**Kick-off: self-changing excavator truck robot**

A toy brand wants a battery toy for ages four and up, for its shelf of vehicles that turn into robots. It is a long-nosed truck with an excavator on its rear deck. It drives along, rises into a robot and folds back into a truck, all by itself. We make it under contract, 100,000 a year.

What it must do:
- Go through a full change and back in about 10 s, over and over, while driving.
- Drive at 0.25 m/s or more on hard indoor floors. When it runs into furniture it must find its own way on.
- Stand at least 150 mm tall to the top of the robot's head.
- Let the child pose the excavator by hand and lift 20 g of beads off the floor.
- Talk and flash a lamp.

Limits:
- Packed as a truck, it goes in a carton 280 x 100 x 210 mm inside.
- 500 g at most with cells.
- AA cells (IEC R6), 4.5 V, up to 2.5 W running.
- ISO 8124 and IEC 62115. It must survive falls from an 850 mm table.
- Children will hold it while it changes. Nothing may break, and the drive must not stay stalled.

The brand pays 6.50 US dollars ex works, cells included. Treat that as fixed: it rules out anything that only a dearer toy could carry.

We have the usual toy plant: die casting, printing and spraying, moulding, blow moulding, board assembly, ultrasonic welding, sewing and packing. Suppliers nearby do stampings, springs, turned and headed wire, motors, speakers, rubber and toolmaking.

Come back with a layout, the risks and a first parts list.

**Design reasoning**

**One motor for two jobs**

The toy has to drive, steer out of trouble and change shape. A motor for each job needs a second gearbox, more leads and a controller that knows where the body stands. At 6.50 dollars I drop that. One size 130 motor runs one way only, and both jobs hang on it.

For driving I compare a fixed axle, reversed by a bump sensor, with a powered turret. The sensor brings electronics and a reversing motor, so the turret wins. The motor turns an upright shaft, and crown gears take the motion down to an axle with two 18 mm wheels. When the wheels are blocked, the gear reaction swivels the turret until they find a way out.

The ratio is 36/10 x 40/10 x 18/10 = 25.9. At about 8,000 rpm on 4.5 V the axle turns at 309 rpm, and 309 x π x 18 mm gives 0.29 m/s. Rolling 4.2 N of toy at a resistance of 0.1 takes 0.42 N x 9 mm = 3.8 mN m. The motor's estimated 0.6 mN m becomes 16 at the axle before losses.

The truck's front road wheels hang 0.8 mm off the floor, so that they don't fight the turret. The blister under the axle's gear clears the floor by 2.2 mm, which suits hard floors and not carpet.

**Standing up without pointing the grille at the ceiling**

The simplest robot is a front end on one hinge. But a quarter turn would aim the grille straight up, where the head belongs. So I use a four-bar. The torso (75.7 mm between pivots) and the cab (76.3 mm) both turn 90°, and the bonnet (38.2 mm) joins them. The grille then changes its lean by only 18°. The cab ends on its back, and a flap fixed to it carries the head into view. These lengths put the head's top at 166 mm, and the truck's bumper 72 mm ahead of the deck.

About 80 g moves, by estimate. Folded forward, it sits at most 44 mm ahead of the turret: 80 x 44 = 3,500 g mm. The three cells alone balance that, at 69 g x 67 mm = 4,600 g mm, so I lay them across the chassis, under and behind the motor.

The motor never reverses, so a rack would need limit switches and a changeover. A crank goes there and back by itself. With an 8 mm throw, a rod of 30 mm and a lever of 11.3 mm on the torso, half a turn gives exactly 90°. The motor's first gear pair, a worm and three more spur stages make 1,344 to 1, which is a 10 s turn at 8,000 rpm. The robot's only pause is at the dead centre: about 1 s within some 2° of upright. A longer pause would need a cam, and I leave it out.

Lifting takes at most 0.08 kg x 9.81 x 60 mm = 47 mN m at the torso. That is 47 / 11.3 x 8 = 33 mN m at the crank. With the power off, the worm's lead angle of 5.7° holds the body as long as friction stays above 0.10. Greased acetal may give less, so that has to be tested; a thicker worm would lower the angle.

**When a child holds on**

A clutch with eight sprung dogs sits on the crank shaft. I estimate that it slips between 80 and 140 mN m, more than twice the load. At a dead centre, though, a push on the torso puts no torque on the shaft, and the clutch can't help. So the crank pin sits in a sprung throat in the acetal rod, which should let go at about 25 N and run free for 16 mm either way. The next turn draws it back.

There the rod's lever on the torso is 8 mm, so a hand at the chest meets 25 x 8 / 75.7 = 2.6 N. The crank shaft's 2.4 mm section sees 25 N x 5.4 mm / 1.36 mm³ = 99 MPa, a third of the 300 MPa or so at which drawn low-carbon wire yields. The notch at its step matters little in so rare an overload.

**Arms that fold with the body**

The truck's front fenders become arms. Spread, they make the robot 107 mm wide, more than the carton takes. A cross pin in the bonnet pushes a slider 10.2 mm along the torso, and two links draw the arms in by 21°. The arms are parallelograms, so the wheels stay upright. Gussets and webs in the fenders are there for the 850 mm fall.

**Excavator**

Slew, boom and bucket are set by hand and held by friction, which their screws set. Beads at full reach ask 0.02 kg x 9.81 x 145 mm = 28 mN m of the boom's foot, besides its own weight.

**Materials and moulds**

At 100,000 a year nearly everything visible is injection moulded ABS, coloured in the resin to save spraying. Walls are mostly 1.2 to 1.4 mm, for the mass limit. Hollow bodies such as gearbox, sleeper and boom split on the centre plane and are pulled sideways. Gears, rod and links are acetal, because they run on steel, ABS or each other with only grease, and so is the crank. Road wheels are polypropylene, and the drive tyres are stretched-on TPE. Shafts are headed or formed steel wire of 2 to 3.6 mm, with knurls where parts are pressed on.

Motor, switch, speaker, lamp, cells and the 35 screws are bought. The board carries two resettable fuses, one for the whole toy and one for the motor. No lead crosses a moving joint: all run inside the chassis, deck and gearbox. Four different plug series keep the assembler from swapping leads.

**Putting it together**

Contacts, switch, speaker, rear axles and board go into the chassis. The turret is built into it from below, then nose cover and gearbox go in from above. The torso is pinned to the gearbox and its rod screwed to the crank. The deck, with the sleeper already on it, is lowered behind the torso, slid forward and set down, and six screws from below hold it.

After the tanks come bonnet and cab. The bonnet's hinge pin is pressed in through the left wheel well before that wheel covers it. The cab's pegs are cemented, the excavator snaps on, and cells and door finish the job. The door comes off with one captive screw and the tanks snap off, but the cab isn't meant to come off again.

**Check against the brief**

- Change in 10 s: missed by over a tenth. At 8,000 rpm it would be 10 s, but the two fuses take some 0.2 A x 2 ohm = 0.4 V. The motor's own 6 ohm takes 0.2 x 6 = 1.2 V, so the voltage that sets its speed falls from 3.3 to 2.9 V. That makes it 10 x 3.3 / 2.9 = 11.4 s, and it is slower on tired cells. The motor's first gear pair needs a lower ratio, to be worked out with the higher current that this asks of motor and fuses.
- 0.25 m/s: to be tested. On fresh cells the calculated 0.29 becomes 0.29 x 2.9 / 3.3 = 0.255 behind those fuses. Below about 6,900 rpm, on tired cells, it falls short. The new first gear pair must make up for that too.
- Finding its way on: to be tested. It relies on greased turret faces.
- Head at 150 mm: met, 166.
- Carton: met as a truck, at 251 x 89 x 184 mm with the boom up and the bucket hanging.
- 500 g: met by estimate, 425 g.
- 20 g of beads: height met, friction open. The curled bucket keeps its lip wall above level through the first 57° of lift. By then the boom's tip is 72 + 107 x sin 135° = 148 mm up and the bucket hangs 45 mm below it, so the beads are 103 mm off the floor. As that wall nears level, and in the last 28°, they can spill, because more curl would run the bucket into the boom. Whether the friction holds the load is to be tested.
- Voice and lamp: missed so far. Lamp, speaker and board have their places, but the voice circuit has still to be laid out, with its chip and its sounds, and then tested.
- 4.5 V and 2.5 W: met while running. The motor takes 4.5 x 0.2 = 0.9 W, and lamp and voice at most another 4.5 x 0.2 = 0.9 W. At such peaks 0.4 A flows, which a single fuse of 0.35 A isn't sure to hold. Such a fuse trips at 0.7 A, and a stalled motor by itself draws 0.75 A, or 3.4 W, so on tired cells it might not open. So the board carries two: one for the whole toy that holds 0.5 A, and one for the motor that holds 0.25 A and trips at 0.5 A. With the motor's 4.5 / 0.75 = 6 ohm and some 2 ohm in the fuses, a stall reaches that only down to 0.5 x 8 = 4.0 V. Below, up to 0.5 x 0.5 x 6 = 1.5 W stays on the motor, and a test must show that it and the ABS round it stand that heat. As the drive must not stay stalled, the motor also needs a cut-off that works on tired cells.
- Holding it during the change: missed at the hip. There the same torque pinches harder than at the chest, and it has still to be worked out how legs, nose and sleeper keep fingers out of their closing gaps, or stay 12 mm apart when shut. The rest is to be tested, with the clutch and catch forces.
- Falls and the two standards: to be tested.
- 6.50 dollars: not costed. One motor, no sensors, coloured resin and hand-set joints serve it; 35 screws work against it.

One more trade-off is mine. Many visible edges shut off in the mould at about 1° instead of 3°. They look straighter, and those tools will need more upkeep.

The model below has neither the voice circuit nor the finger-safe hip yet, nor the new first gear pair and the stall cut-off. All four hold up its release.

design.py (build123d, millimetres) builds the pieces and their assembly, and ends with product, the parts list, where each made piece names the folder of its shop programs. Its other words: bodies: what moves as one, the first standing still; joins: how the copies of a body hold; joints: a tree, each at 0 in the pose drawn; stops: copies that meet at the end of a range; loops: pins that close a linkage; couples: gears, screws, belts and cables; rolls: how it runs on the floor; cables: drawn only; order: each copy with the way it comes from, and how far; show: about six seconds of the product at work; set: formed after fitting; along: threaded on before the wire is fixed; yearly: how many are made in a year; spec: the ratings, loads, sizes and flows of such a product; drives: what moves each axis; tools: tool points with their payload. Part 1 of 4:

FILE: design.py
"""Self-transforming excavator truck, standing as a robot.

x runs to the truck's left, y to its rear from the front of the deck, z up from the floor.
Body shells share that origin; wheels, gears, links, pins and the bucket have their own.
An outline is a list of corners (u, v) or (u, v, radius): (y, z) seen along x, (x, z) along y, (x, y) along z.
"""

from functools import cache
from math import acos, asin, atan2, cos, degrees, dist, hypot, pi, radians, sin, sqrt, tan

from build123d import *


SIDES = (1, -1)

# Moulding and fits
WALL = 1.4
THIN = 1.2
DRAFT = 1
RIB_DRAFT = 0.6
SHUT_OFF = 3  # draft where steel shuts on steel
COVE, ROOT = 0.7, 0.4  # radii of the inside corners between walls, and at the roots of ribs and bosses
PLAY = 0.2  # on the diameter of a running fit
CEMENT = 0.1  # on the diameter of a cemented peg
STUD_PROUD, STAKE_D, STAKE_H, STAKE_SLOPE = 1.7, 1.7, 0.65, 13  # a stud and its heat-staked head, in diameters; degrees
KNURL_GRIP = 0.02  # on the wire; the knurl stands 0.1 over it and is left undrawn
GAP = 0.3  # between faces that pass each other
LEAD = 0.3  # lead-in chamfers
PIN = 2
SHOULDERED = PIN + 2 * LEAD  # the thicker part of a 2 mm shaft, whose cones seat in the lead-ins of what is pressed on
AXLE = 2.5
PEG = 2.5
SCREW, SCREW_L, LONG_SCREW_L, SCREW_HEAD = 2.3, 8, 12, 4.4  # pan-head tapping screws
FLANGE = 6.4  # washer-head tapping screws
PILOT, CLEAR, BOSS, WELL = 1.85, 2.6, 4.6, 5.4
CUP_D, CUP_H, CUP_SLOT = 7.2, 1.5, 0.4  # a cup round a screw boss locates two shells; the second of a pair is a slot


def swung(point, centre, angle):
    """A point turned anticlockwise about a centre."""
    u, v, a = point[0] - centre[0], point[1] - centre[1], radians(angle)
    return centre[0] + u * cos(a) - v * sin(a), centre[1] + u * sin(a) + v * cos(a)


def step(point, length, angle):
    """The point that lies a length away, at an angle."""
    return swung((point[0] + length, point[1]), point, angle)


def bearing(a, b):
    """The angle of the line from a to b."""
    return degrees(atan2(b[1] - a[1], b[0] - a[0]))


# The four-bar that lifts the robot: torso and cab are its links, the bonnet its coupler (y, z)
LIFT = (25, 36)
LIFT_ANGLE = 90
CHEST = (5, 109)
NECK = (19, 144.5)
BONNET_TILT = 18  # the bonnet stands this much further nose-down on the robot than on the truck
FOLD = LIFT_ANGLE + BONNET_TILT
CHEST_DOWN = swung(CHEST, LIFT, LIFT_ANGLE)
NECK_DOWN = swung((NECK[0] - CHEST[0] + CHEST_DOWN[0], NECK[1] - CHEST[1] + CHEST_DOWN[1]), CHEST_DOWN, -BONNET_TILT)
CAB_PIVOT = ((NECK_DOWN[0] + NECK[1] - NECK_DOWN[1] + NECK[0]) / 2, (NECK_DOWN[0] + NECK[1] + NECK_DOWN[1] - NECK[0]) / 2)  # a quarter turn

# Arms: a parallelogram on each side (x, z), drawn in by a slider
ARM = 28.4
ARM_ANGLE = 21
SHOULDER, OUTER_SHOULDER = (20.5, 97.7), (27, 106.6)
ELBOW, OUTER_ELBOW, ARM_MIDDLE = (step(p, length, ARM_ANGLE - 90) for p, length in ((SHOULDER, ARM), (OUTER_SHOULDER, ARM), (SHOULDER, ARM / 2)))
BAR_W, BAR_Y, YOKE_Y, BAR_BACK_Y, SPREADER_Y, SLIDER_Y = 6, (5, 7.7), (8, 10), (10.3, 13), (15.4, 17.4), (17.6, 19.2)
JOURNAL, SPREADER_BOSS = 3.4, 4.4
SNAP_D, SNAP_BARB, SNAP_SLIT, SNAP_W, OUTER_LINK_Y, LINK_PAD = 4.2, 0.3, 1.2, 2.8, (12, 14.2), (3.2, 4.8)
CAM_PIN = (CHEST[0] - 3.7, CHEST[1] - 5.1)  # the bonnet's cross pin that works the slider
STROKE = swung(CAM_PIN, CHEST, -FOLD)[1] - CAM_PIN[1]
STUD_X = 6
STUD_DROP = STROKE + ARM_MIDDLE[1] - SHOULDER[1] + ARM / 2
STUD = (STUD_X, ARM_MIDDLE[1] + ((ARM_MIDDLE[0] - STUD_X) ** 2 - (SHOULDER[0] - STUD_X) ** 2 - STUD_DROP**2) / (2 * STUD_DROP))
SPREADER, SPREADER_SAG = dist(STUD, ARM_MIDDLE), 5

# Gears, module 0.5, greased like their shafts, all pins, the rod's catch and the slider's guides
MODULE, PRESSURE, SHIFT, BACKLASH = 0.5, 20, 0.3, 0.05
PINION_TEETH, LAY_TEETH, CROWN_TEETH, AXLE_CROWN_TEETH, WORM_WHEEL_TEETH, CLUSTER_TEETH, CLUTCH_TEETH = 10, 36, 40, 18, 18, 24, 36
PINION_W, GEAR_W, CLUSTER_W, CLUTCH_W = 4, 3, 2.4, 3
RELIEF_DEPTH, CLUSTER_RELIEF, WORM_WHEEL_RELIEF = 0.6, (2.3, 4.1), (1.9, 3.1)  # ring grooves in which the gates lie
WORM_D, WORM_TURNS, WORM_LEAD = 5, 5, pi * MODULE
# The lay shaft's thrust faces, which keep its teeth out of the gearbox's corners: the lay gear's hub and the worm's plain ends
LAY_HUB_D, LAY_HUB_PROUD, LAY_WEB_DEPTH, WORM_END_D, WORM_END_L = 4.6, 0.5, 0.8, 3.6, 0.8
CROWN_RING, AXLE_CROWN_RING = (9.6, 11), (4.25, 5.4)
CROWN_DISC, CROWN_TIP, CROWN_HUB_L, CROWN_REACH = 1.25, 2.25, 3.8, 4.5  # reach: from its back to the pinion's axis
TURRET_Y, LAY_Z, WORM_Y = 9, 26.4, 35.5
LAY_PINION_Y, LAY_GEAR_Y, MOTOR_Y = 16.7, 42.5, 49.5
WORM_START_Y = WORM_Y - WORM_TURNS * WORM_LEAD / 2
MOTOR_Z = LAY_Z + MODULE * (PINION_TEETH + LAY_TEETH) / 2
WORM_WHEEL = (WORM_Y, LAY_Z + (WORM_D + MODULE * WORM_WHEEL_TEETH) / 2)
CLUSTER_1 = step(WORM_WHEEL, MODULE * (PINION_TEETH + CLUSTER_TEETH) / 2, 90)
CLUSTER_2 = step(CLUSTER_1, MODULE * (PINION_TEETH + CLUSTER_TEETH) / 2, 55)
CRANK = step(CLUSTER_2, MODULE * (PINION_TEETH + CLUTCH_TEETH) / 2, 60)
CLUSTER_1_X, CLUSTER_2_X, CLUTCH_X = 2.8, 0, -3.9  # the step from wheel to pinion; the clutch gear's dog face
DOGS, DOG_RING, DOG_H = 8, (4.6, 6.4), 0.7
CLUTCH_SPRING = dict(wire=0.6, outer=5, active_coils=4, free_length=8.6, fitted_length=5.6)
CLUTCH_SPRING_X, CRANK_HEAD, CRANK_HEAD_L, CRANK_BEARING_L = 3, 5.4, 2, 2.4
CRANK_SHAFT_DS = (3.6, 3, 2.4)  # under the clutch gear, the clutch hub and the crank

# Crank and rod, drawn at the dead centre that holds the robot up
THROW, CRANK_X, ROD_X = 8, (-12.1, -15.7), (-16.3, -18.7)
CRANK_PIN, CRANK_PIN_L, CRANK_THREAD_L = 3.2, 2.8, 4  # the shoulder of the crank screw
ROD_W, ROD_THROAT, ROD_RAMP, ROD_SLIP = 6.8, 1.1, 10, 2 * THROW  # the overload catch: its throats, their way back in degrees, its free travel
ROD = sqrt(dist(LIFT, CRANK) ** 2 - THROW**2)
ROD_ANGLE = bearing(LIFT, CRANK) - degrees(asin(THROW / dist(LIFT, CRANK)))
ROD_BIG_END = step(CRANK, THROW, ROD_ANGLE)
ROD_SMALL_END = step(ROD_BIG_END, -ROD, ROD_ANGLE)

# Gearbox: the yellow block between the legs is its nose
GEARBOX_NOSE_X, GEARBOX_X = 6.8, 11.8
GEARBOX_NOSE = [(5, 26.3), (21.6, 26.3), (21.6, 21.8), (41.2, 21.8), (41.2, 27.6), (44, 27.6), (44, 59), (38, 59), (33, 55), (25, 53.5, 1),
                (20.3, 47, 1), (18.6, 35.5), (5, 35.5, 5)]
GEARBOX_BODY = [(40.9, 15.2, 2), (47.4, 15.2, 2), (47.4, 28.7, COVE), (76, 28.7, 1), (76, 47.1, 1), (57.5, 47.1, COVE), (57.5, 70.1, 10), (34.8, 70.1, 10),
                (34.8, 45.4), (40.9, 38)]
GEARBOX_SCREWS, GEARBOX_LUG = [(31, 57.3), (33, 19.3), (64, 49.6)], 2
GEARBOX_DOWELS = [(22.6, 44.5), (49.2, 26.9)]
GEARBOX_FEET, GEARBOX_FOOT_Z, GEARBOX_FOOT_T = [(18.5, 44.2), (16, 68)], 29, 2.4
SHELF_Z, DUCT_Y = (29.9, 31), (25.6, 28.4)  # the lamp's leads run over a shelf and down a duct, walled off from the gears
LED_Y, LED_Z, LED_D, LED_FLANGE, LED_H = 14, 33.4, 5, 5.8, 5
MOTOR_D, MOTOR_FLATS, MOTOR_L, MOTOR_CAP, MOTOR_TAB, MOTOR_TAB_X, MOTOR_SHAFT_L, MOTOR_BOSS, MOTOR_BOSS_H = 20.1, 15.1, 25, 5, 3, 6.6, 9, 6.1, 1.6  # size 130

# Turret; its spigot, thrust ring and top rim are greased, and the rim meets the dome before the side can lean on the skirt
DRIVE_WHEEL_D, DRIVE_HUB_D, DRIVE_WHEEL_X, DRIVE_AXLE_L = 18, 15, (6.3, 10.7), 28
DRIVE_Z, TYRE_STRETCH = DRIVE_WHEEL_D / 2, 0.975
TURRET_R, TURRET_Z, TURRET_BEARING_X, TURRET_SCREW_Y, TURRET_SEAT_Z, SPIGOT = 15.6, (4, 19.8), (11.3, 12.7), 10, 6.2, 5.6
FOOT_PINION_Z, TURRET_SHAFT_L, AXLE_COLLAR, BLISTER_Z = 12.4, 18.9, 3.4, 2.2
SKIRT_R, SKIRT_Z, DOME_Z = 17.5, 3.5, (20, 21.3)
COLLAR_TOP_Z = LAY_Z - CROWN_REACH - PLAY  # the upper crown rests here, still in mesh, when the toy is lifted

# Chassis and nose
FLOOR_Z, DECK_Z = 8, 9.4
NOSE_PLAN, NOSE_SEAM_Z, NOSE_EDGE_Z, NOSE_TOP_Z = [(11.3, -11.5, 1), (21.6, -2.2, 1), (21.6, 30)], 18.8, 23.6, 26.2
NOSE_SCREW, NOSE_SEAT_Z, NOSE_GROOVES = (15.6, 25.6), 17, (3.3, 9.9)
CHASSIS_X, CHASSIS_REAR_X, CHASSIS_WALL_Z = 34.5, 29.6, 21
CHASSIS_PLAN = [*NOSE_PLAN[:2], (21.6, 0.6), (CHASSIS_X, 0.6, 2), (CHASSIS_X, 100, 2), (CHASSIS_REAR_X, 100), (CHASSIS_REAR_X, 174, 2)]
DECK_SCREWS, DECK_SEAT_Z = [(26, 37), (21, 110.5), (21, 167.5)], 26

# Battery bay for three AA cells (IEC R6, 14.5 x 50.5 at most)
CELL_D, CELL_L, CELL_Z, CELL_PITCH, BAY_Y = 14.3, 50.3, 14, 15.2, 76.5
CELL_YS = [BAY_Y + k * CELL_PITCH for k in (-1, 0, 1)]
BAY_X, BAY_HALF, BAY_Z = 27.8, 23, (6.3, 21.6)
CONTACT_T, CONTACT_W, CONTACT_H, TAG_W, TAG_H = 0.3, 11, 14.8, 3.6, 5.5
CONTACT_HOLE, TAG_HOLE_Y = 1.4, 3.6
GUIDE_H = 0.8  # over a contact's face: a cell's pip (1 at least) reaches past it, a reversed cell's flat end does not
CELL_SPRING = dict(wire=0.5, outer=5, active_coils=4, free_length=7.5, fitted_length=2 * (BAY_X - CONTACT_T) - CELL_L)
DOOR_X, DOOR_Y, DOOR_Z, DOOR_SCREW_Y, DOOR_HOOK_X, DOOR_HOOK_W, DOOR_SLIDE = 33, (51.5, 104), 4.8, 48.5, 11, 6, 1.6
# The door's M2.5 screw is captive (IEC 62115): its neck runs in a hole that its thread cannot pass
DOOR_SCREW, DOOR_SCREW_L, DOOR_THREAD_L, DOOR_NECK, DOOR_HOLE = 2.5, 8, 3, 1.8, 2
INSERT_D, INSERT_L, INSERT_Z = 3.5, 4, 9.6
BARRIER_X, BARRIER_Z = (24, 29), 29.5  # ribs that stand between the contacts' tags

# Switch, speaker and board
SWITCH_Y, SWITCH_BODY, SWITCH_LEVER, SWITCH_TRAVEL, SWITCH_PIN_PITCH = 111.3, (12.7, 6.9, 8), (4, 3, 4), 4, 4.7
SWITCH_PIN_H, SADDLE_Y, SADDLE_X, SADDLE_Z = 3.2, (119.8, 121.4), 15, 21.5
SWITCH_EAR_X, SWITCH_EAR_W, SWITCH_EAR_T = 10, 5.6, 0.6
SPEAKER_Y, SPEAKER_D, SPEAKER_H, SPEAKER_SLOTS = 136, 28, 5, (-8, -4, 0, 4, 8)
SPEAKER_Z, SPEAKER_RIM, SPEAKER_STUDS = DECK_Z + 1, 1.1, (90, 210, 330)  # the studs stand at these angles round its rim
BOARD_Y, BOARD_Z, BOARD_SIZE, BOARD_HOLE_X = 159.5, 21, (32, 26, 1.2), 12.5
BOARD_HOLE, BOARD_HOLE_Y = 2.7, 9
# Cells, motor, lamp and speaker each have a series of their own, so that no plug fits another's socket; a body lies off its pins
PLUGS = {"J1": dict(series="EH", at=(-11.2, -9), pitch=2.5, body=(7.5, 3.8, 6), offset=-0.3, mated=8.1),
         "J2": dict(series="PH", at=(-3.4, -9), pitch=2, body=(5.9, 4.5, 6), offset=-0.55, mated=8),
         "J3": dict(series="ZH", at=(3.7, -9), pitch=1.5, body=(4.5, 3.5, 4.5), offset=-0.45, mated=5.6),
         "J4": dict(series="PicoBlade", at=(11, -9.6), pitch=1.25, body=(4.25, 3.2, 4.2), offset=0.45, mated=5.2)}
FUSE_SIZE, FUSE_XS, FUSE_Y = (1.6, 3.2, 0.9), (-11.2, -3.4), BOARD_Y - 3.5  # resettable chip fuses behind J1 and J2: the whole toy's and the motor's

# Road wheels
WHEEL_D, TYRE_W, TREADS, RIM_D, SPOKES, HUB_CAP_D, WHEEL_WEB_Z, WHEEL_HUB_L = 33, 8, 36, 27.9, 12, 11, 5, 5.6
TREAD_Z, SPOKE_Z, SPOKE_W, HUB_BOLTS, HUB_CAP_Z = 1.6, 6.3, 1.3, 6, (7.2, 8.6)
BEAD, BEAD_Z, WHEEL_CATCHES = 0.45, 6.7, 4  # the face snaps into the wheel
REAR_AXLES, REAR_WHEEL_X = (117.5, 154.5), 30
FRONT_WHEEL, FRONT_WHEEL_X, STUB, STUB_L = (6.3, 92), 45, 2.2, 9.5

# Deck
DECK_X, DECK_TOP_X, DECK_TOP_Z, DECK_OPEN_X, DECK_OPEN_Y, LEDGE_Z, REAR_LEDGE_Z = 37, 32, 37.3, 22, 79, 12.2, 13.8
STEPS, STEPS_Y = [(DECK_X, 20), (32, 24), (27.7, 27.5)], (0.8, 18.3)
TOES, TOE_R, TOE_RIBS, TOE_STEP = [((x - 2.4, 2.3), z - 0.6) for x, z in STEPS[1:]], 2.4, 9, 0.09  # place and top
HUMP_X, HUMP_Y, HUMP_Z = 27, (16, 26.8), 42
DECK_PLAN = [(HUMP_X - 0.1, 17.5), (HUMP_X - 0.1, 21), (DECK_TOP_X, 30), (DECK_TOP_X, 105, 1)]
LOCKERS_X, LOCKERS_Y, LOCKERS_Z, LOCKER_SEAMS = 34.4, (47, 75), 33.6, (55.6, 69.3)
POST_X, POST_Y, POST_Z = 43, (70, 79), 20
POST_LOBE = [(72, POST_Z - 1), (78.4, POST_Z - 1), (77.4, 22.6, 1.4), (74.2, 22.6, 1.4)]
ARCH_R, ARCH_TOP_R, WING_Z, TAIL_Y = 17.5, 21.3, 31, 176
PEDESTAL_X, PEDESTAL_Y, PEDESTAL_Z = 27, 104, 43
FAN, FAN_D, FAN_BARS, FAN_DEPTH = (19.5, 92.5), 19, (0, 45, 90, 135), 1.6
SLEEPER_PEGS, SLEEPER_PEG_Z, SLEEPER_LUG_X = (38, 66), 41, (26.3, 28.3)

# Tanks: (y, radius) from front to rear
TANK, TANK_PEG_Y = (34.7, 22.3), 87
TANK_HOOKS, TANK_HOOK_W, TANK_BARB = [(43.5, 9, 1), (43.5, 9, -1), (82.4, 7.4, 1)], 5, 0.7  # y, radius, top or bottom
TANK_SKIN = [(18.6, 0), (18.8, 8.3), (19.5, 9), (69, 9), (69.6, 7.4), (94.6, 7.4), (95.5, 6.6), (95.7, 0)]
TANK_STRAPS = [(21, 26.6, 9), (61.4, 67.6, 9), (85.6, 92, 7.4)]

# Sleeper and stacks
SLEEPER_X, SLEEPER_Y, SLEEPER_Z, SLEEPER_CREASES = 30, (29.5, 75.8), 90.5, (41.5, 65.5)
SLEEPER_BULGE_X, SLEEPER_BULGE_Y, SLEEPER_SCREWS, SLEEPER_EAR = 13.8, 80.6, [(83.3, 45), (77.9, 72)], 7
CAB_ARM_X, CAB_PEG, CAB_PEG_HEAD, CAB_PEG_TIP_X = (25.2, 27.2), 4.4, (6.2, 0.9), 24.4
ROOF_TAB_YS = (38, 42)  # each half reaches under the other's roof
STACK_X, STACK_PIPE, STACK_BEND_Z, STACK_BEND_R, STACK_LEAN, STACK_SLEEVE_Z, STACK_PEGS = 23.2, 5.4, 77.5, 15, 42, 72, (46, 57)
STACK_BAND = [(27, 101), (34, 79)]  # inside the pipes, behind their slash cut
STACK_PEG_X = 21.5  # outboard of the rod's tail, and inside the sleeper's mouth, through which they are staked

# Torso
TORSO_RIM_Y, TORSO_BACK_Y, LEG_BACK_Y, TORSO_TOP_Z = 22, 23.6, 33, 101
CHEST_AXIS_Y, CHEST_SKIN = 26, [(74.2, 7), (75.7, 11.5), (80, 14.4, 12), (88, 16.8, 20), (97, 17)]  # (z, radius)
COLLAR_X, COLLAR_Z = 16.8, 93.6
SHIN_PLAN = [(7.6, 24), (8.2, 18.8), (14.5, 16.3), (20, 18.2), (21.2, 24)]
SHIN_SIDE = [(24, 29.8), (20.8, 30.2), (20.2, 36), (15, 37), (15, 49.4), (18, 56.6), (24, 57.6)]
PELVIS = [(4.5, 57), (10, 61), (10.1, 80)]
THIGH, THIGH_R, SHIN_SEAMS = (13.8, 62.3), 6.6, (45.6, 51.9)
RIBS = [[(2.6, 88), (4.2, 85.8), (15.6, 91.3), (15.6, 92.3), (4.6, 92.3)], [(5.6, 84.9), (5.6, 82.4), (14.3, 86.2), (15.2, 89.6)],
        [(7, 82), (7.4, 79.9), (12.6, 82.4), (13.8, 85)]]
BELLY_ZS, BUCKLE, KNEE_RING = (80.5, 83, 85.5, 88), (0, 63), (13.5, 60.4)
CHEST_SCREW, CHEST_SEAT_Y, LEG_SCREW, LEG_SEAT_Y = (12.5, 97.3), 24.8, (12, 41.5), 27
YOKE_DOWEL = (6, 97)
SLIDER_X, SLIDER_Z, TAIL_Z, FORK_W, FORK_H, FORK_WALL = 8.5, 80, 60, 3, 5.4, 1.6
BACK_STOP_X, BACK_STOP_Z, HIP_GUARD_Y = 15.2, (80.5, 84.5), LIFT[0] - LIFT[1] + NOSE_TOP_Z  # the lift's two stops
LUG_X, BRACKET_X, SKID_Y = (15.3, 18), (12.9, 15), -8

# Fenders: (x, y) of the stepped door's outer corners
DOOR_STEPS, FENDER_X, FENDER_TOP_Y, FENDER_SILL_Y, FENDER_END_Z = [(50.3, 13.3), (47.3, 17.3), (43.3, 21.3)], 39.3, 30, -3.7, 45
DOOR_LEDGE = (31.4, 50.5)
WELL_R, WELL_X, ARCH_LIP_X, WELL_WINDOWS = 17.7, 44.5, 51.3, (-4.6, 4.6)
FENDER_RIB, FENDER_RIB_Y, FENDER_WEB_X, FENDER_WEB_ZS = [(50, 67.4), (39, 67.6), (35.5, 74), (35.5, 96), (41, 109.4),
                                                         (50, 109.6)], (14.6, 16.2), 40.8, (68.6, 77.4, 81, 85)

# Bonnet, grille, flap and head
BONNET_TOP = [(-14, 138.6), (4, 147.6), (24.5, 154)]  # an arc
BONNET_PLAN = [(21.6, -14), (27, 32)]
BONNET_SILL = [(-11, 127.6), (10.6, 132.8), (11, 137.4), (26, 140.8), (27.2, 147), (24.2, 155)]
OPENING = [(15.2, -9), (20.2, 15), (20.2, 32)]
BONNET_PEG, BONNET_PEG_X, BONNET_LOW_Z, FLAP_RIM = 3, 17, 116, 2.6
GRILLE_X, GRILLE_Z, GRILLE_Y, GRILLE_SLOTS, GRILLE_PITCH, GRILLE_PEGS = 21, (114.5, 138.4), (-18, -16.4), 8, 2.1, [(8, 121.5), (8, 132)]
BUMPER, BUMPER_Y, BUMPER_T = [(12, 98.4), (27.7, 99.9, 1), (32.3, 115.6, 0.5), (20, 114.9)], (-16.9, -10.6), 1.6
FLAP_PLAN = [(19.85, 136.4), (19.85, 148), (14.9, 171.7)]
HEAD_RIM_Y, HEAD_EAR_Y, HEAD_PEGS, CREST_SLATS = 20.8, 23.6, (148.6, 155), (159, 160.6, 162.2)
MOUTH_Z, CHEEK_SLATS = (146.6, 148.3), (145.5, 146.8, 148.1)
SKULL = [(5, 143), (8.4, 146.5), (8.8, 156), (7, 161.5), (3, 164.3)]
NECK_X, NECK_Y, NECK_Z, NECK_PEG = 11.5, (11.5, 17.3), (136.1, 142.4), (6.5, 138.8)

# Cab
CAB_X, CAB_Y, CAB_END_Z, CAB_NOTCH = 28.2, 15.5, 94.5, (19.8, 112)
CAB_ROOF = [(CAB_Y, 135.8), (28, 135.6), (44, 131, 2), (46, 112, 3), (60.5, CAB_END_Z + 0.3)]
CAB_WINDOW, WINDSCREEN = (30.5, 41.5, 114.5, 129), (22.5, 30, 41.5)
CAB_SEAM, PANE_X = [(17, 132.4), (27, 133.6), (41.4, 129.4)], 26
VISOR_PEG, VISOR_STAKE_Y, WINDSCREEN_END_Z = (14, 125.6), 41.4, 113.6

# Excavator
SLEW_Y, SLEW_POST, SLEW_PAD_D, SLEW_CAP_D, SLEW_CAP_T, SLEW_KEY = 138, 8, 30, 18, 1.6, 2
PLATFORM_X, PLATFORM_Y, PLATFORM_Z, CATCHES, CATCH_W, CATCH_Z, BARB = 31, (97, 179), (44, 54), (113.5, 164.5), 10, 47.4, 0.5
PLATFORM_RIBS = (0, 45, 90, 135)
HOUSE_Z, ENGINE_Y, ENGINE_Z = 58.8, (141, 175.5), 74
CABIN_X, CABIN_Y, CABIN_ROOF_Y, CABIN_Z, PILLAR = (11.3, 28.8), (99.4, 131.5), (104.4, 124), 92, 4.1
CABIN_FEET = [(x, y) for x in (13.2, 26.1) for y in (102.1, 129.3)]
AIR_TANK_X, AIR_TANK_CORES, EXHAUST, LOUVRE_YS, LEVER, ROOF_RIB_XS = 20.4, (151, 158.5), (12.6, 163.5), (149, 153, 157, 161), (20, 104.4), (15.3, 18.5, 21.7, 24.9)
FILLERS = [((24, 169.5), 80, 2.5), ((17.6, 171), 77.6, 2.4), ((-6.5, 170), 80.5, 3)]  # place, top, diameter
RAM_RIBS, BACK_RIBS, RAM_RIB_PITCH, RAM_COLLAR = 14, 4, 2.4, [(91.6, 162.6), (93.8, 159.6)]
BOOM_STRAP = [(74.4, 161.4), (76.6, 154.6), (78.8, 155.3), (76.6, 162.1)]
BOOM_FOOT, BOOM_TIP, BOOM_X, LUG_HALF, BOOM_RANGE, BUCKET_RANGE = (109, 72), (78, 174), 9, 5, 85, (-60, 55)
BOOM = [(110, 61.5), (116.6, HOUSE_Z), (124, HOUSE_Z, 1.6), (115.3, 102), (118, 116, 10), (114.5, 125), (88, 162), (83.3, 180.6, 5.5),
        (68.7, 180.6, 5.5), (80.3, 145), (98.7, 114.4, 10), (100.3, 103), (98.2, 61.5, 10)]  # the heel lands on the house
BOOM_SCREW, BOOM_PIVOT, BOOM_PAD, BOOM_RING = (107.5, 117), 5, 9.4, (80.6, 164)
BOOM_STOP_RIB = [(100.4, 81), (116.8, 89)]  # ties the lower stop to the boom's back
BOOM_DRAW = 0.3  # each pivot peg ends this far short of the seam, so that its screw sets the friction
BOOM_EYES = [[(110, 127), (113, 112), (126.8, 121, 4), (124, 130, 4)], [(81, 165), (89, 162), (96, 171, 3), (93, 177, 3), (80, 178)]]
BOOM_LOOPS = [((77.6, 153.4), (80.2, 145.4)), ((91.8, 125.9), (97.4, 116.6)), ((99.8, 93), (99.3, 84))]
BUCKET_X, BUCKET_TILT, BUCKET_RIBS, BUCKET_EYE_R, BUCKET_LUG = 16, 22, (-8.4, 0, 8.4), 4.8, [(-17.4, -0.2), (-22, 18.4)]
BUCKET_LIP, BUCKET_HEEL, BUCKET_APEX = (-49.6, -14.3), (-16.3, -0.4), (-31.1, 56, 11.5)


# Features. Each gives a solid that is padded on or pocketed out inside a piece's BuildPart.


def plane(axis, level):
    """The sketch plane square to an axis."""
    return {"x": Plane.YZ.offset(level), "y": Plane.XZ.offset(-level), "z": Plane.XY.offset(level)}[axis]


def point(axis, level, at):
    """A sketch point in space."""
    return tuple(plane(axis, level).from_local_coords(tuple(at)))


def way(axis, sign=1):
    """The direction along an axis."""
    return Vector(*(a == axis for a in "xyz")) * (1 if sign > 0 else -1)


def rect(u0, u1, v0, v1, radius=0):
    return [(u0, v0, radius), (u1, v0, radius), (u1, v1, radius), (u0, v1, radius)]


def slot(a, b, width):
    """A round-ended outline about the line from a to b."""
    return [(*step(p, width / sqrt(2), bearing(a, b) + turn), width / 2) for p, turn in ((a, 135), (a, 225), (b, -45), (b, 45))]


def disc(at, d):
    return rect(at[0] - d / 2, at[0] + d / 2, at[1] - d / 2, at[1] + d / 2, d / 2)


def both(half):
    """An outline from its half on +u."""
    return [*half, *((-u, *rest) for u, *rest in reversed(half) if u)]


def inset(corners, by):
    """An outline moved inward, with its radii."""
    hand = 1 if sum(a[0] * b[1] - b[0] * a[1] for a, b in zip(corners, corners[1:] + corners[:1])) > 0 else -1
    moved = []
    for before, here, after in zip(corners[-1:] + corners, corners, corners[1:] + corners[:1]):
        turn = (bearing(here, after) - bearing(before, here) + 180) % 360 - 180
        radius = here[2] - by * (1 if turn * hand > 0 else -1) if here[2:] and here[2] else 0
        moved.append((*step(here, hand * by / cos(radians(turn / 2)), bearing(before, here) + turn / 2 + 90), radius if radius > 0.15 else 0))
    return moved


def hollow(corners, t):
    """The outline of the room inside a wall t thick; no corner of the room is tighter than that wall can bear."""
    room = inset(corners, t)
    hand = sum(a[0] * b[1] - b[0] * a[1] for a, b in zip(room, room[1:] + room[:1]))
    turns = [(bearing(here, after) - bearing(before, here) + 180) % 360 - 180 for before, here, after in zip(room[-1:] + room, room, room[1:] + room[:1])]
    return [(u, v, max(radius, 0.7 * t) if turn * hand > 0 else radius) for (u, v, radius), turn in zip(room, turns)]


def rounded(corners):
    """The lines and arcs of an outline."""
    runs, edges = [], []
    for before, here, after in zip(corners[-1:] + corners, corners, corners[1:] + corners[:1]):
        radius, turn = here[2] if here[2:] else 0, (bearing(here, after) - bearing(before, here) + 180) % 360 - 180
        reach, crown = radius * abs(tan(radians(turn / 2))), radius / cos(radians(turn / 2)) - radius
        runs.append((step(here, reach, bearing(here, before)), step(here, crown, bearing(before, here) + turn / 2 + (90 if turn > 0 else -90)),
                     step(here, reach, bearing(here, after))))
    for (start, middle, end), following in zip(runs, runs[1:] + runs[:1]):
        if dist(start, end) > 1e-6:
            edges.append(Edge.make_three_point_arc(start, middle, end))
        if dist(end, following[0]) > 1e-6:
            edges.append(Edge.make_line(end, following[0]))
    return edges


def sketch(axis, level, corners):
    with BuildSketch(plane(axis, level), mode=Mode.PRIVATE) as outline:
        make_face(rounded(corners))
    return outline.sketch


def prism(axis, start, end, corners, angle=0, edge=0):
    """An outline extruded from start to end, narrowing on the way by a draft angle, with a radius round its end."""
    along = way(axis, end - start)
    with BuildPart(mode=Mode.PRIVATE) as feature:
        extrude(sketch(axis, start, corners), abs(end - start), dir=along)
        if angle:
            draft([f for f in feature.faces() if abs(f.normal_at().dot(along)) < 0.5], Plane(point(axis, start, (0, 0)), z_dir=along), angle)
        if edge > 0:
            fillet(feature.faces().sort_by(Axis((0, 0, 0), along))[-1].edges(), edge)
    return feature.part


def blend(axis, *sections):
    """A ruled loft through (level, outline) sections."""
    with BuildPart(mode=Mode.PRIVATE) as feature:
        loft([sketch(axis, level, corners) for level, corners in sections], ruled=True)
    return feature.part


def turned(axis, at, profile):
    """A revolve of (level, radius) corners about an axis through a sketch point."""
    frame = Plane(point(axis, 0, at), x_dir=way(axis), z_dir=way("yzx"["xyz".index(axis)]))
    with BuildPart(mode=Mode.PRIVATE) as feature:
        with BuildSketch(frame):
            make_face(rounded(profile))
        revolve(axis=Axis(frame.origin, way(axis)))
    return feature.part


def bar(axis, start, end, at, d, angle=0, lead=0):
    """A round boss, peg or hole from start to end, narrowing by a draft angle, with a lead-in chamfer at its end."""
    tip, back = d / 2 - abs(end - start) * tan(radians(angle)), lead if end < start else -lead
    return turned(axis, at, [(start, 0), (start, d / 2), *([(end + back, tip)] if lead else []), (end, tip - lead), (end, 0)])


def bore(axis, mouth, end, at, d, angle=0):
    """A hole with a lead-in chamfer at its mouth."""
    into = LEAD if end > mouth else -LEAD
    return turned(axis, at, [(mouth, 0), (mouth, d / 2 + LEAD), (mouth + into, d / 2), (end, d / 2 - abs(end - mouth) * tan(radians(angle))),
                             (end, 0)])


def pilot(axis, mouth, end, at):
    """The cored hole in which a screw cuts its thread."""
    return bore(axis, mouth, end, at, PILOT, RIB_DRAFT)


def stud(axis, root, face, at, staked, d=PEG):
    """A stud that passes through to a face: as moulded, or with the head that a hot tool melts down on that face."""
    out = d if face > root else -d
    if staked:
        return bar(axis, root, face, at, d, RIB_DRAFT) + bar(axis, face, face + out * STAKE_H, at, STAKE_D * d, STAKE_SLOPE)
    return bar(axis, root, face + out * STUD_PROUD, at, d, RIB_DRAFT, LEAD)


def box(x0, x1, y0, y1, z0, z1):
    return prism("z", z0, z1, rect(x0, x1, y0, y1))


def twin(*solids):
    """Features with their mirror images on the right side."""
    return [s for solid in solids for s in (solid, solid.mirror(Plane.YZ))]


def sides(*points):
    """Sketch points with their mirror images."""
    return [(side * u, v) for u, v in points for side in (1, -1)]


def pad(*solids):
    add(list(solids))


def pocket(*solids):
    add(list(solids), mode=Mode.SUBTRACT)


def trim(solid):
    add(solid, mode=Mode.INTERSECT)


def fused(solids):
    """Overlapping features as one body."""
    with BuildPart(mode=Mode.PRIVATE) as body:
        pad(*solids)
    return body.part


def sharp_edges(part, inside):
    """The sharp inside or outside edges of a body."""
    normals, sharp = {}, ShapeList()
    for face in part.faces():
        for edge in face.edges():
            normal = face.normal_at(edge @ 0.5)
            if edge in normals and normals[edge].cross(normal).dot(edge % 0.5) * (1 if inside else -1) > 0.3:
                sharp.append(edge)
            normals[edge] = normal
    return sharp


def coved(room, t):
    """The room t inside a skin; behind a whole wall, its corners have half of that as their radius."""
    if t < THIN:
        return room
    with BuildPart(mode=Mode.PRIVATE) as feature:
        add(room)
        fillet(sharp_edges(feature.part, inside=False), t / 2)
    return feature.part


def notches(piece, where, longer=0):
    """Rounds the inside corners whose middles lie in a region."""
    fillet([e for e in sharp_edges(piece.part, inside=True) if e.length > longer and where(e @ 0.5)], ROOT)


def roots(piece, axis, level, radius=ROOT, where=lambda at: True):
    """Rounds the inside corners in which ribs, bosses and walls stand on a flat floor."""
    floor = plane(axis, level)
    fillet([e for e in sharp_edges(piece.part, inside=True) if all(floor.contains(e @ k, 0.001) for k in (0, 0.4, 1)) and where(e @ 0.5)], radius)


def screw_well(axis, mouth, seat, at):
    """A sunk screw seat: its outer cone and the room for head and driver; the joint face lies at seat."""
    floor = seat + (WALL if mouth > seat else -WALL)
    grow = 2 * abs(seat - mouth) * tan(radians(RIB_DRAFT))
    return bar(axis, mouth, seat, at, WELL + 2 * THIN + grow, RIB_DRAFT), bar(axis, mouth, floor, at, WELL + grow, RIB_DRAFT)


def cup(axis, floor, mouth, at, d, slot_angle=None):
    """A rim round the end of a boss, with a lead-in; with an angle it is a slot that way."""
    ends = [at] if slot_angle is None else [step(at, k * CUP_SLOT / 2, slot_angle) for k in (-1, 1)]
    room = [bore(axis, mouth, floor, end, d + CEMENT) for end in ends]
    if ends[1:]:
        room.append(prism(axis, mouth, floor, slot(*ends, d + CEMENT)))
    return bar(axis, floor, mouth, at, CUP_D) - fused(room)


def mirrored(part):
    """The right-hand piece of a left-hand one."""
    with BuildPart() as other:
        add(part)
        mirror(about=Plane.YZ, mode=Mode.REPLACE)
    return other.part


# Chassis and deck


def turret_room(t=0):
    """The round well in which the turret swivels."""
    return coved(bar("z", SKIRT_Z - 1, DOME_Z[0] + t, (0, TURRET_Y), 2 * (SKIRT_R - 1.15 + t), RIB_DRAFT), 0 if t else WALL)


def bay_room(t=0):
    """The battery bay, which opens downward."""
    flare = (BAY_Z[1] - BAY_Z[0]) * tan(radians(RIB_DRAFT)) + t
    plan = rect(-BAY_X - flare, BAY_X + flare, BAY_Y - BAY_HALF - flare, BAY_Y + BAY_HALF + flare, COVE + flare)
    return prism("z", BAY_Z[0], BAY_Z[1] + t, plan, RIB_DRAFT)


def chassis_wells():
    """Screw seats for the deck and the nose cover."""
    return [screw_well("z", FLOOR_Z, seat, (side * x, y)) for (x, y), seat in [*((p, DECK_SEAT_Z) for p in DECK_SCREWS), (NOSE_SCREW, NOSE_SEAT_Z)]
            for side in (1, -1)]


# Contacts in the bay: side, y of the middle, width
CONTACTS = [(1, CELL_YS[0], CONTACT_W), (-1, CELL_YS[2], CONTACT_W), (-1, CELL_YS[0] + CELL_PITCH / 2, CONTACT_W + CELL_PITCH),
            (1, CELL_YS[1] + CELL_PITCH / 2, CONTACT_W + CELL_PITCH)]


def door_recess(t=0):
    return slot((0, DOOR_SCREW_Y), (0, DOOR_SCREW_Y - DOOR_SLIDE), INSERT_D + 0.7 + 2 * t)


def door_screw_room():
    return [prism("z", BAY_Z[0], INSERT_Z, door_recess(), RIB_DRAFT), bar("z", INSERT_Z, INSERT_Z + INSERT_L + 0.2, (0, DOOR_SCREW_Y), INSERT_D)]


def make_chassis(staked=True):
    roof = BAY_Z[1] + WALL
    with BuildPart() as chassis:
        pad(prism("z", FLOOR_Z, DECK_Z, both(CHASSIS_PLAN)))
        nose = prism("z", DECK_Z, NOSE_SEAM_Z, both([*NOSE_PLAN[:2], (NOSE_PLAN[2][0], 18)]), DRAFT)
        pad(nose - prism("z", NOSE_SEAM_Z, DECK_Z, inset(both(NOSE_PLAN), WALL), DRAFT))
        roots(chassis, "z", DECK_Z, COVE, lambda at: abs(at.X) < NOSE_PLAN[1][0] - 1 and at.Y < 17)
        # Scallops under the deck's toes, and a buttress on each corner of the nose
        pad(*twin(*[bar("z", FLOOR_Z, DECK_Z, at, 2 * TOE_R + 0.6) for at, _ in TOES],
                  prism("z", FLOOR_Z, NOSE_SEAM_Z - 1.4, rect(NOSE_PLAN[1][0] - 2, NOSE_PLAN[1][0] - 0.2, -4.6, -2.4), RIB_DRAFT, 0.6)))
        pad(turned("z", (0, TURRET_Y), [(SKIRT_Z, 0), (SKIRT_Z, SKIRT_R - 0.2), (FLOOR_Z, SKIRT_R), (DECK_Z, SKIRT_R + 0.1),
                                        (DOME_Z[1], SKIRT_R - 0.1), (DOME_Z[1], 0)]))
        pad(bay_room(WALL), *[outer for outer, _ in chassis_wells()])
        pocket(turret_room(), bay_room(), *[room for _, room in chassis_wells()])
        # Side walls carry the rear axles in open slots
        pad(*twin(prism("z", DECK_Z, CHASSIS_WALL_Z, rect(CHASSIS_REAR_X - 1.7, CHASSIS_REAR_X, 104, 163), RIB_DRAFT)))
        roots(chassis, "z", DECK_Z, ROOT, lambda at: at.Y > 20)
        roots(chassis, "z", FLOOR_Z, COVE, lambda at: at.Y < 30)
        for y in REAR_AXLES:
            r = (AXLE + PLAY) / 2
            pocket(prism("x", -DECK_X, DECK_X, [(y - r, WHEEL_D / 2 - r, r * 0.98), (y + r, WHEEL_D / 2 - r, r * 0.98),
                                                (y + r + 0.1, CHASSIS_WALL_Z + 1), (y - r - 0.1, CHASSIS_WALL_Z + 1)]))
        # Cradles between the cells, and guides that take the contacts by their edges
        pad(*[prism("z", BAY_Z[1], CELL_Z + 3, rect(-18, 18, y - 0.65, y + 0.65), RIB_DRAFT)
              for y in (BAY_Y - CELL_PITCH / 2, BAY_Y + CELL_PITCH / 2)])
        for side, y, width in CONTACTS:
            for edge in (-1, 1):
                xs, ys = sorted((side * (BAY_X - CONTACT_T - GUIDE_H),
                                 side * (BAY_X + 0.6))), sorted((y + edge * (width / 2 - 1), y + edge * (width / 2 + 2.6)))
                pad(prism("z", BAY_Z[1], CELL_Z, rect(*xs, *ys), RIB_DRAFT))
            mouth = sorted((side * (BAY_X - CONTACT_T - 0.1), side * BAY_X))
            pocket(prism("z", BAY_Z[1], BAY_Z[0], rect(*mouth, y - width / 2 - 0.15, y + width / 2 + 0.15), -RIB_DRAFT))
        pocket(*[box(*sorted((side * (BAY_X - 1.2), side * BAY_X)), y - TAG_W / 2 - 0.3, y + TAG_W / 2 + 0.3, BAY_Z[1] - 1, roof + 1)
                 for side, y, _ in CONTACTS])
        roots(chassis, "z", BAY_Z[1], ROOT, lambda at: abs(at.X) < 20)
        pad(*twin(prism("z", roof, BARRIER_Z, rect(*BARRIER_X, BAY_Y - WALL / 2, BAY_Y + WALL / 2), RIB_DRAFT)))
        # Door: the insert's boss in front, with a recess in which the undone screw slides, and windows for its hooks behind
        pad(prism("z", FLOOR_Z, BAY_Z[0], door_recess(THIN)), prism("z", DECK_Z, INSERT_Z + THIN, door_recess(WALL)),
            bar("z", DECK_Z, INSERT_Z + INSERT_L + THIN, (0, DOOR_SCREW_Y), INSERT_D + 3.2, DRAFT),
            box(-2.6, 2.6, DOOR_SCREW_Y + 1, BAY_Y - BAY_HALF - 1, BAY_Z[0], INSERT_Z + INSERT_L + THIN))
        pocket(*door_screw_room())
        pocket(*twin(box(DOOR_HOOK_X - DOOR_HOOK_W / 2 - GAP, DOOR_HOOK_X + DOOR_HOOK_W / 2 + GAP, DOOR_Y[1] - WALL - DOOR_SLIDE - 0.1,
                         DOOR_Y[1] + 0.1, FLOOR_Z, DECK_Z + ROOT)))
        # Posts for the gearbox and the board
        for (x, y), foot in zip(GEARBOX_FEET, (DECK_Z, roof)):
            pad(*twin(bar("z", GEARBOX_FOOT_Z, foot, (x, y), BOSS, -RIB_DRAFT)))
            pocket(*twin(pilot("z", GEARBOX_FOOT_Z, max(foot - 0.4, 12), (x, y))))
        pad(*twin(bar("z", BOARD_Z, DECK_Z, (BOARD_HOLE_X, BOARD_Y + BOARD_HOLE_Y), BOSS, -RIB_DRAFT)))
        pocket(*twin(pilot("z", BOARD_Z, DECK_Z, (BOARD_HOLE_X, BOARD_Y + BOARD_HOLE_Y))))
        pad(prism("z", DECK_Z, BOARD_Z, rect(-2, 2, BOARD_Y - 2.6, BOARD_Y - 1), RIB_DRAFT))
        # Speaker seat with its sound slots; three studs are staked over the speaker's rim, and two over the switch's ears
        rim, top = SPEAKER_D / 2 + 0.1, SPEAKER_Z + SPEAKER_RIM
        studs = [step((0, SPEAKER_Y), rim + PEG / 2 + 0.1, angle) for angle in SPEAKER_STUDS]
        pad(bar("z", DECK_Z, top, (0, SPEAKER_Y), 2 * (rim + THIN)), *[bar("z", DECK_Z, top, at, BOSS) for at in studs])
        pocket(bar("z", top, SPEAKER_Z, (0, SPEAKER_Y), 2 * rim), bar("z", top, DECK_Z, (0, SPEAKER_Y), 2 * (rim - 2)))
        # A saddle, to which the leads are glued clear of the middle axle
        pad(prism("z", DECK_Z, SADDLE_Z, rect(-SADDLE_X, SADDLE_X, *SADDLE_Y), RIB_DRAFT))
        roots(chassis, "z", DECK_Z, ROOT, lambda at: at.Y > SWITCH_Y or dist(GEARBOX_FEET[0], (abs(at.X), at.Y)) < BOSS)
        pad(*[stud("z", SPEAKER_Z, top, at, staked) for at in studs],
            *twin(stud("z", DECK_Z, DECK_Z + SWITCH_EAR_T, (SWITCH_EAR_X, SWITCH_Y), staked)))
        pocket(*[prism("z", FLOOR_Z, DECK_Z, slot((x, SPEAKER_Y - half), (x, SPEAKER_Y + half), 2)) for x in SPEAKER_SLOTS
                 for half in [sqrt(10.5**2 - x**2)]])
        reach, half = (SWITCH_LEVER[0] + SWITCH_TRAVEL + 1) / 2, (SWITCH_LEVER[1] + 1) / 2
        pocket(prism("z", FLOOR_Z, DECK_Z, rect(-reach, reach, SWITCH_Y - half, SWITCH_Y + half, 0.5)))
        pad(*[cup("z", DECK_SEAT_Z, DECK_SEAT_Z + CUP_H, at, BOSS + 0.05, angle) for at, angle in ((DECK_SCREWS[0], None), (DECK_SCREWS[2], 90))])
        pad(bar("z", DOME_Z[1], COLLAR_TOP_Z, (0, TURRET_Y), SPIGOT + 2 * WALL))
        pocket(bore("z", DOME_Z[0], COLLAR_TOP_Z, (0, TURRET_Y), SPIGOT + PLAY),
               *twin(*[bar("z", FLOOR_Z, DECK_SEAT_Z, at, CLEAR) for at in (*DECK_SCREWS, NOSE_SCREW)]))
    return chassis.part


def nose_body(t):
    """The cover's skin (t = 0), or the room t inside it; it is open behind."""
    plan = both([c[:2] for c in NOSE_PLAN[:2]] + [(NOSE_PLAN[2][0], NOSE_PLAN[2][1] + 10)])
    return coved(blend("z", (NOSE_SEAM_Z - t, inset(plan, t + 0.15 - t / 30)), (NOSE_EDGE_Z - t / 2, inset(plan, t + 0.3)),
                       (NOSE_TOP_Z - t, inset(plan, t / 2 + 2.6))), t)


def nose_end():
    """What lies behind the cover's open end."""
    return prism("z", NOSE_TOP_Z, 0, rect(-30, 30, NOSE_PLAN[2][1], 50), SHUT_OFF)

def make_nose_cover():
    tread = inset([c[:2] for c in both(NOSE_PLAN)], 4.6)
    with BuildPart() as cover:
        pad(nose_body(0))
        pocket(nose_body(THIN), nose_end())
        pad(*twin(bar("z", NOSE_SEAT_Z, NOSE_TOP_Z - 1, NOSE_SCREW, BOSS, -RIB_DRAFT)))
        roots(cover, "z", NOSE_TOP_Z - THIN)
        # A rib on each wall runs on as a tab that locates the cover in the chassis
        rib = prism("z", NOSE_TOP_Z - 1, NOSE_SEAM_Z, rect(18.3, 22, -0.5, 1.3), RIB_DRAFT) & nose_body(THIN / 2)
        pad(*twin(rib, prism("z", NOSE_SEAM_Z, NOSE_SEAM_Z - 2.5, rect(18.5, 20.05, -0.3, 1.1), RIB_DRAFT)))
        pocket(*twin(pilot("z", NOSE_SEAT_Z, NOSE_TOP_Z - 1.2, NOSE_SCREW)))
        pocket(prism("z", NOSE_SEAM_Z, NOSE_TOP_Z,
                     both([(4.6, GEARBOX_NOSE[0][0] + 1), (4.6, GEARBOX_NOSE[1][0] - GAP), (GEARBOX_NOSE_X + GAP, GEARBOX_NOSE[1][0] - GAP),
                           (GEARBOX_NOSE_X + GAP, 40)])))
        # Tread plate: a border and planks
        planks = prism("z", NOSE_TOP_Z - 0.3, NOSE_TOP_Z, tread) - prism("z", NOSE_TOP_Z - 0.3, NOSE_TOP_Z, inset(tread, 0.6))
        pocket(planks & box(-30, 30, -20, 20, 0, 40),
               *twin(*[box(x - 0.3, x + 0.3, -6.6 + max(x - 8, 0), 20, NOSE_TOP_Z - 0.3, NOSE_TOP_Z) for x in NOSE_GROOVES]))
    return cover.part


def door_hook_width(x):
    """A hook narrows toward its top."""
    half = DOOR_HOOK_W / 2 + (BAY_Z[0] - DOOR_Z) * tan(radians(SHUT_OFF))
    return prism("z", DOOR_Z, 12, rect(x - half, x + half, DOOR_Y[1] - 6, DOOR_Y[1] + 6), SHUT_OFF)


def make_battery_door():
    plan = both([(DOOR_X, DOOR_Y[0], 2), (DOOR_X, 100, 2), (CHASSIS_REAR_X - 1, DOOR_Y[1])])
    with BuildPart() as door:
        pad(prism("z", DOOR_Z, BAY_Z[0], plan), prism("z", DOOR_Z, BAY_Z[0], slot((0, DOOR_SCREW_Y), (0, DOOR_Y[0] + 2), 8)))
        pad(*twin(prism("z", BAY_Z[0], FLOOR_Z, rect(DOOR_X - WALL, DOOR_X, DOOR_Y[0] + 2, 98))))
        for x in (DOOR_HOOK_X, -DOOR_HOOK_X):
            back, under = DOOR_Y[1], DECK_Z + 0.1
            hook = [(back - WALL, BAY_Z[0]), (back, BAY_Z[0]), (back, under), (back + DOOR_SLIDE - 0.1, under),
                    (back + DOOR_SLIDE - 0.1, under + THIN), (back - WALL + 0.1, under + THIN)]
            pad(prism("x", x - DOOR_HOOK_W, x + DOOR_HOOK_W, hook) & door_hook_width(x))
        pocket(bore("z", DOOR_Z, BAY_Z[0], (0, DOOR_SCREW_Y), DOOR_HOLE))
    return door.part


def arches():
    """The opening for the rear wheels."""
    front, rear, lean = REAR_AXLES[0] - ARCH_R, REAR_AXLES[1] + ARCH_R, WHEEL_D / 2 * tan(radians(SHUT_OFF))
    return fused([*[bar("x", DECK_TOP_X - 3, 60, (y, WHEEL_D / 2), 2 * ARCH_R) & box(0, 60, 0, 200, WHEEL_D / 2, 60) for y in REAR_AXLES],
                  prism("x", DECK_TOP_X - 3, 60, [(front - lean, 0), (rear + lean, 0), (rear, WHEEL_D / 2), (front, WHEEL_D / 2)])])


@cache
def deck_body(t):
    """The deck's skin (t = 0), or the room t inside it."""
    low, wing = DECK_Z - bool(t), REAR_AXLES[0] - ARCH_R + 0.5

    def block(plan, top, edge=0):
        return prism("z", low, top - t, inset(plan, t), DRAFT, edge - t)

    solids = [block(rect(-x, x, STEPS_Y[0] + 0.3 * k, STEPS_Y[1] - 0.1 * k + 3 * t * (k == 2), 1.2), z, 0.6) for k, (x, z) in enumerate(STEPS)]
    solids += [block(rect(-DECK_X + 0.4, DECK_X - 0.4, 10, POST_Y[1] - 1), LEDGE_Z),
               block(rect(-DECK_X + 0.1, DECK_X - 0.1, POST_Y[0] + 2, wing + 3), REAR_LEDGE_Z)]
    solids += [block(both(DECK_PLAN), DECK_TOP_Z), block(rect(-POST_X, POST_X, *POST_Y, 1), POST_Z, 0.5)]
    solids += [block(rect(-HUMP_X, HUMP_X, *HUMP_Y), HUMP_Z) & prism("x", -40, 40,
                                                                     inset([(HUMP_Y[0] - 0.2, 0), (40, 0), (40, HUMP_Z - 0.1), (HUMP_Y[0] + 0.4, HUMP_Z - 0.1, 6)], t))]
    solids += [block(rect(-LOCKERS_X, LOCKERS_X, *LOCKERS_Y),
                     LOCKERS_Z + 1) & prism("y", 0, 100, inset(both([(LOCKERS_X + 0.3, 0), (LOCKERS_X - 0.3, LOCKERS_Z, 3)]), t))]
    solids += [block(rect(-PEDESTAL_X - 0.5, PEDESTAL_X + 0.5, PEDESTAL_Y - 0.6, TAIL_Y - 0.3, 2.2 + t / 2), PEDESTAL_Z)]
    wings = prism("y", 90, 200, inset(both([(DECK_X + 0.4, 0), (DECK_X, WING_Z - 2), (DECK_X - 2, WING_Z)]), t))
    solids += [block(rect(-40, 40, wing, TAIL_Y),
                     WING_Z + 1) & wings & prism("x", -50, 50, inset([(wing - 5, 0), (190, 0), (190, 40), (wing + 9, 40)], t))]
    for y in REAR_AXLES:
        x, r = DECK_X + 0.7 - t, ARCH_TOP_R - t
        flare = turned("x", (y, WHEEL_D / 2), [(-x, 0), (-x, r - 2.4), (2.6 - x, r), (x - 2.6, r), (x, r - 2.4), (x, 0)])
        solids += [flare & prism("z", WHEEL_D / 2 - t, 45, rect(-x, x, y - 30, min(y + 30, TAIL_Y - 1 - t)), DRAFT)]
    solids += [block(rect(-DECK_X - 0.85, DECK_X + 0.85, *ys), WHEEL_D / 2 + 0.2)
               for ys in ((REAR_AXLES[0] - ARCH_TOP_R - 0.15, wing + 3), (TAIL_Y - 7, TAIL_Y - 0.8))]
    return fused([coved(solid, t) for solid in solids])


def deck_opening(t=0):
    """The deck is open in front, round the nose, the legs and the gearbox; t gives the walls beside the legs, whose ends lean."""
    way_through = prism("z", 50, 0, rect(-DECK_OPEN_X - 0.4 - t, DECK_OPEN_X + 0.4 + t, -10, DECK_OPEN_Y + 0.4), RIB_DRAFT)
    return way_through & prism("z", 50, 0, rect(-50, 50, -20, 32.4), SHUT_OFF) if t else way_through


def make_deck():
    with BuildPart() as deck:
        pad(deck_body(0))
        # Cheek with its ear beside the nose, and the ribbed toes
        pad(*twin(prism("x", DECK_OPEN_X - 1, DECK_OPEN_X + 2.4,
                        [(0.2, DECK_Z), (17, DECK_Z), (17, 35.3, 1), (11.3, 35.3, 3), (10.3, 30),
                         (0.9, 30, 4)]) & prism("z", DECK_Z, 40, rect(0, DECK_OPEN_X + 2.7, -5, 30), DRAFT)))
        for at, top in TOES:
            pitch = (top - DECK_Z) / TOE_RIBS
            ribs = [(DECK_Z + (k + end) * pitch, TOE_R - k * TOE_STEP) for k in range(TOE_RIBS) for end in (0, 1)]
            pad(*twin(turned("z", at, [(DECK_Z, 0), *ribs, (top, 0)])))
        # A facet on the lowest step, and the lobe on the post at the tank's waist
        pocket(*twin(prism("y", 0, 12, [(DECK_X + 0.1, 11), (DECK_X - 0.6, STEPS[0][1]), (DECK_X + 1, STEPS[0][1])])
                     & prism("x", 30, 40, [(0, 11), (11.5, 11), (9, STEPS[0][1]), (0, STEPS[0][1])])))
        pad(*twin(prism("x", POST_X - 1.9, POST_X - 0.5, POST_LOBE)))
        pad(bar("z", PEDESTAL_Z, PLATFORM_Z[0], (0, SLEW_Y), SLEW_PAD_D))
        pocket(deck_body(WALL) - deck_opening(WALL), deck_opening(), *twin(arches()))
        pocket(bar("z", PLATFORM_Z[0], PEDESTAL_Z, (0, SLEW_Y), SLEW_PAD_D - 6),
               bore("z", PEDESTAL_Z, PEDESTAL_Z - WALL, (0, SLEW_Y), SLEW_POST + PLAY))
        pocket(*twin(*[prism("y", y - 0.3, y + 0.3,
                             [(LOCKERS_X + 1, 30.4), (LOCKERS_X - 0.9, 30.4), (LOCKERS_X - 1.5, 32.4), (LOCKERS_X - 2.7, 33.1), (LOCKERS_X - 2.7, 35),
                              (LOCKERS_X + 1, 35)]) for y in LOCKER_SEAMS]))
        # Round vents behind the sleeper; they are blind, so that nothing can be posted onto the contacts
        floor = DECK_TOP_Z - FAN_DEPTH
        ring = turned("z", FAN, [(DECK_TOP_Z, FAN_D / 2 - THIN), (DECK_TOP_Z + 1.6, FAN_D / 2 - THIN), (DECK_TOP_Z + 1.6, FAN_D / 2),
                                 (DECK_TOP_Z, FAN_D / 2)])
        pad(*twin(bar("z", DECK_TOP_Z - 1, floor - THIN, FAN, FAN_D)))
        pocket(*twin(bar("z", floor, DECK_TOP_Z, FAN, FAN_D - 2 * THIN)))
        blades = [prism("z", floor, DECK_TOP_Z + 1.2, slot(step(FAN, FAN_D / 2 - 1, a), step(FAN, 1 - FAN_D / 2, a), THIN))
                  for a in FAN_BARS]
        pad(*twin(ring, fused([*blades, bar("z", floor, DECK_TOP_Z + 1.4, FAN, 4)])))
        # Bosses for the chassis, ribs that bear on the axles, lugs for the sleeper
        for at, top in zip(DECK_SCREWS, (DECK_TOP_Z, PEDESTAL_Z, PEDESTAL_Z)):
            pad(*twin(bar("z", DECK_SEAT_Z, top - 1, at, BOSS, -RIB_DRAFT)))
            pocket(*twin(pilot("z", DECK_SEAT_Z, top - WALL, at)))
        for top in (DECK_TOP_Z, PEDESTAL_Z):
            roots(deck, "z", top - WALL, where=lambda at: any(dist(boss, (abs(at.X), at.Y)) < BOSS / 2 + 0.5 for boss in DECK_SCREWS))
        for y in REAR_AXLES:
            pad(*twin(prism("z", PEDESTAL_Z - 1, WHEEL_D / 2, rect(24.9, 26.8, y - 2.8, y + 2.8), RIB_DRAFT)))
            pocket(bar("x", -28, 28, (y, WHEEL_D / 2), AXLE + PLAY))
        pad(*twin(*[prism("z", DECK_TOP_Z - 1, SLEEPER_PEG_Z + 3.4, rect(*SLEEPER_LUG_X, y - 3.6, y + 3.6), RIB_DRAFT) for y in SLEEPER_PEGS]))
        # Radii behind the tanks and under the platform
        for ledge in (LEDGE_Z, REAR_LEDGE_Z):
            roots(deck, "z", ledge)
        notches(deck, lambda at: DECK_TOP_Z - 0.1 < at.Z < PEDESTAL_Z - 2 and at.Y > PEDESTAL_Y - 1, longer=20)
        pocket(*twin(*deck_side_holes()))
    return deck.part


def deck_side_holes(out=40):
    windows = [prism("x", 29.5, out, rect(y - TANK_HOOK_W / 2 - GAP, y + TANK_HOOK_W / 2 + GAP,
                                          *sorted(TANK[1] + up * v for v in (r - THIN - TANK_BARB, r + 0.2)))) for y, r, up in TANK_HOOKS]
    return [*[bar("x", 25, out, (y, SLEEPER_PEG_Z), PEG + PLAY) for y in SLEEPER_PEGS], bar("x", 29.5, out, (TANK_PEG_Y, TANK[1]), PEG + PLAY),
            *windows]


def tank_catch(r, up):
    """Where a hook's barb begins: at the inner face of the deck's wall."""
    return DECK_TOP_X - WALL - 0.05 - (TANK[1] + up * r - DECK_Z + 1) * tan(radians(DRAFT))


def tank_hook(y, r, up):
    """The tank's wall runs on as a hook; pinching the tank there frees it."""
    x = tank_catch(r, up)
    side = [(TANK[0] - 1, r - THIN + 0.1), (TANK[0] - 1, r - 0.05), (DECK_TOP_X + 0.3, r + 0.06), (x, r + 0.09), (x, r + TANK_BARB),
            (x - 0.6, r + TANK_BARB), (x - 2.1, r - 0.2), (x - 2.1, r - THIN + 0.2)]
    return prism("y", y - TANK_HOOK_W / 2, y + TANK_HOOK_W / 2, [(u, TANK[1] + up * v) for u, v in side])


def tank_body(t):
    """Half a revolve outside, run straight on toward the deck."""
    (front, _), (rear, _), (waist, big), (_, small) = TANK_SKIN[1], TANK_SKIN[-2], *TANK_SKIN[3:5]
    return half_barrel([(front + t, 0), (front + t + 0.3, big - t), (waist - t, big - t), (waist - t + 0.5, small - t), (rear - t - 0.3, small - t),
                        (rear - t, 0)] if t else TANK_SKIN)


def half_barrel(profile):
    outline = [(y, TANK[1] + r) for y, r in profile] + [(y, TANK[1] - r) for y, r in reversed(profile) if r]
    return (turned("y", TANK, profile) & box(TANK[0], 60, 0, 120, 0, 50)) + prism("x", TANK[0], 26, outline, -DRAFT)
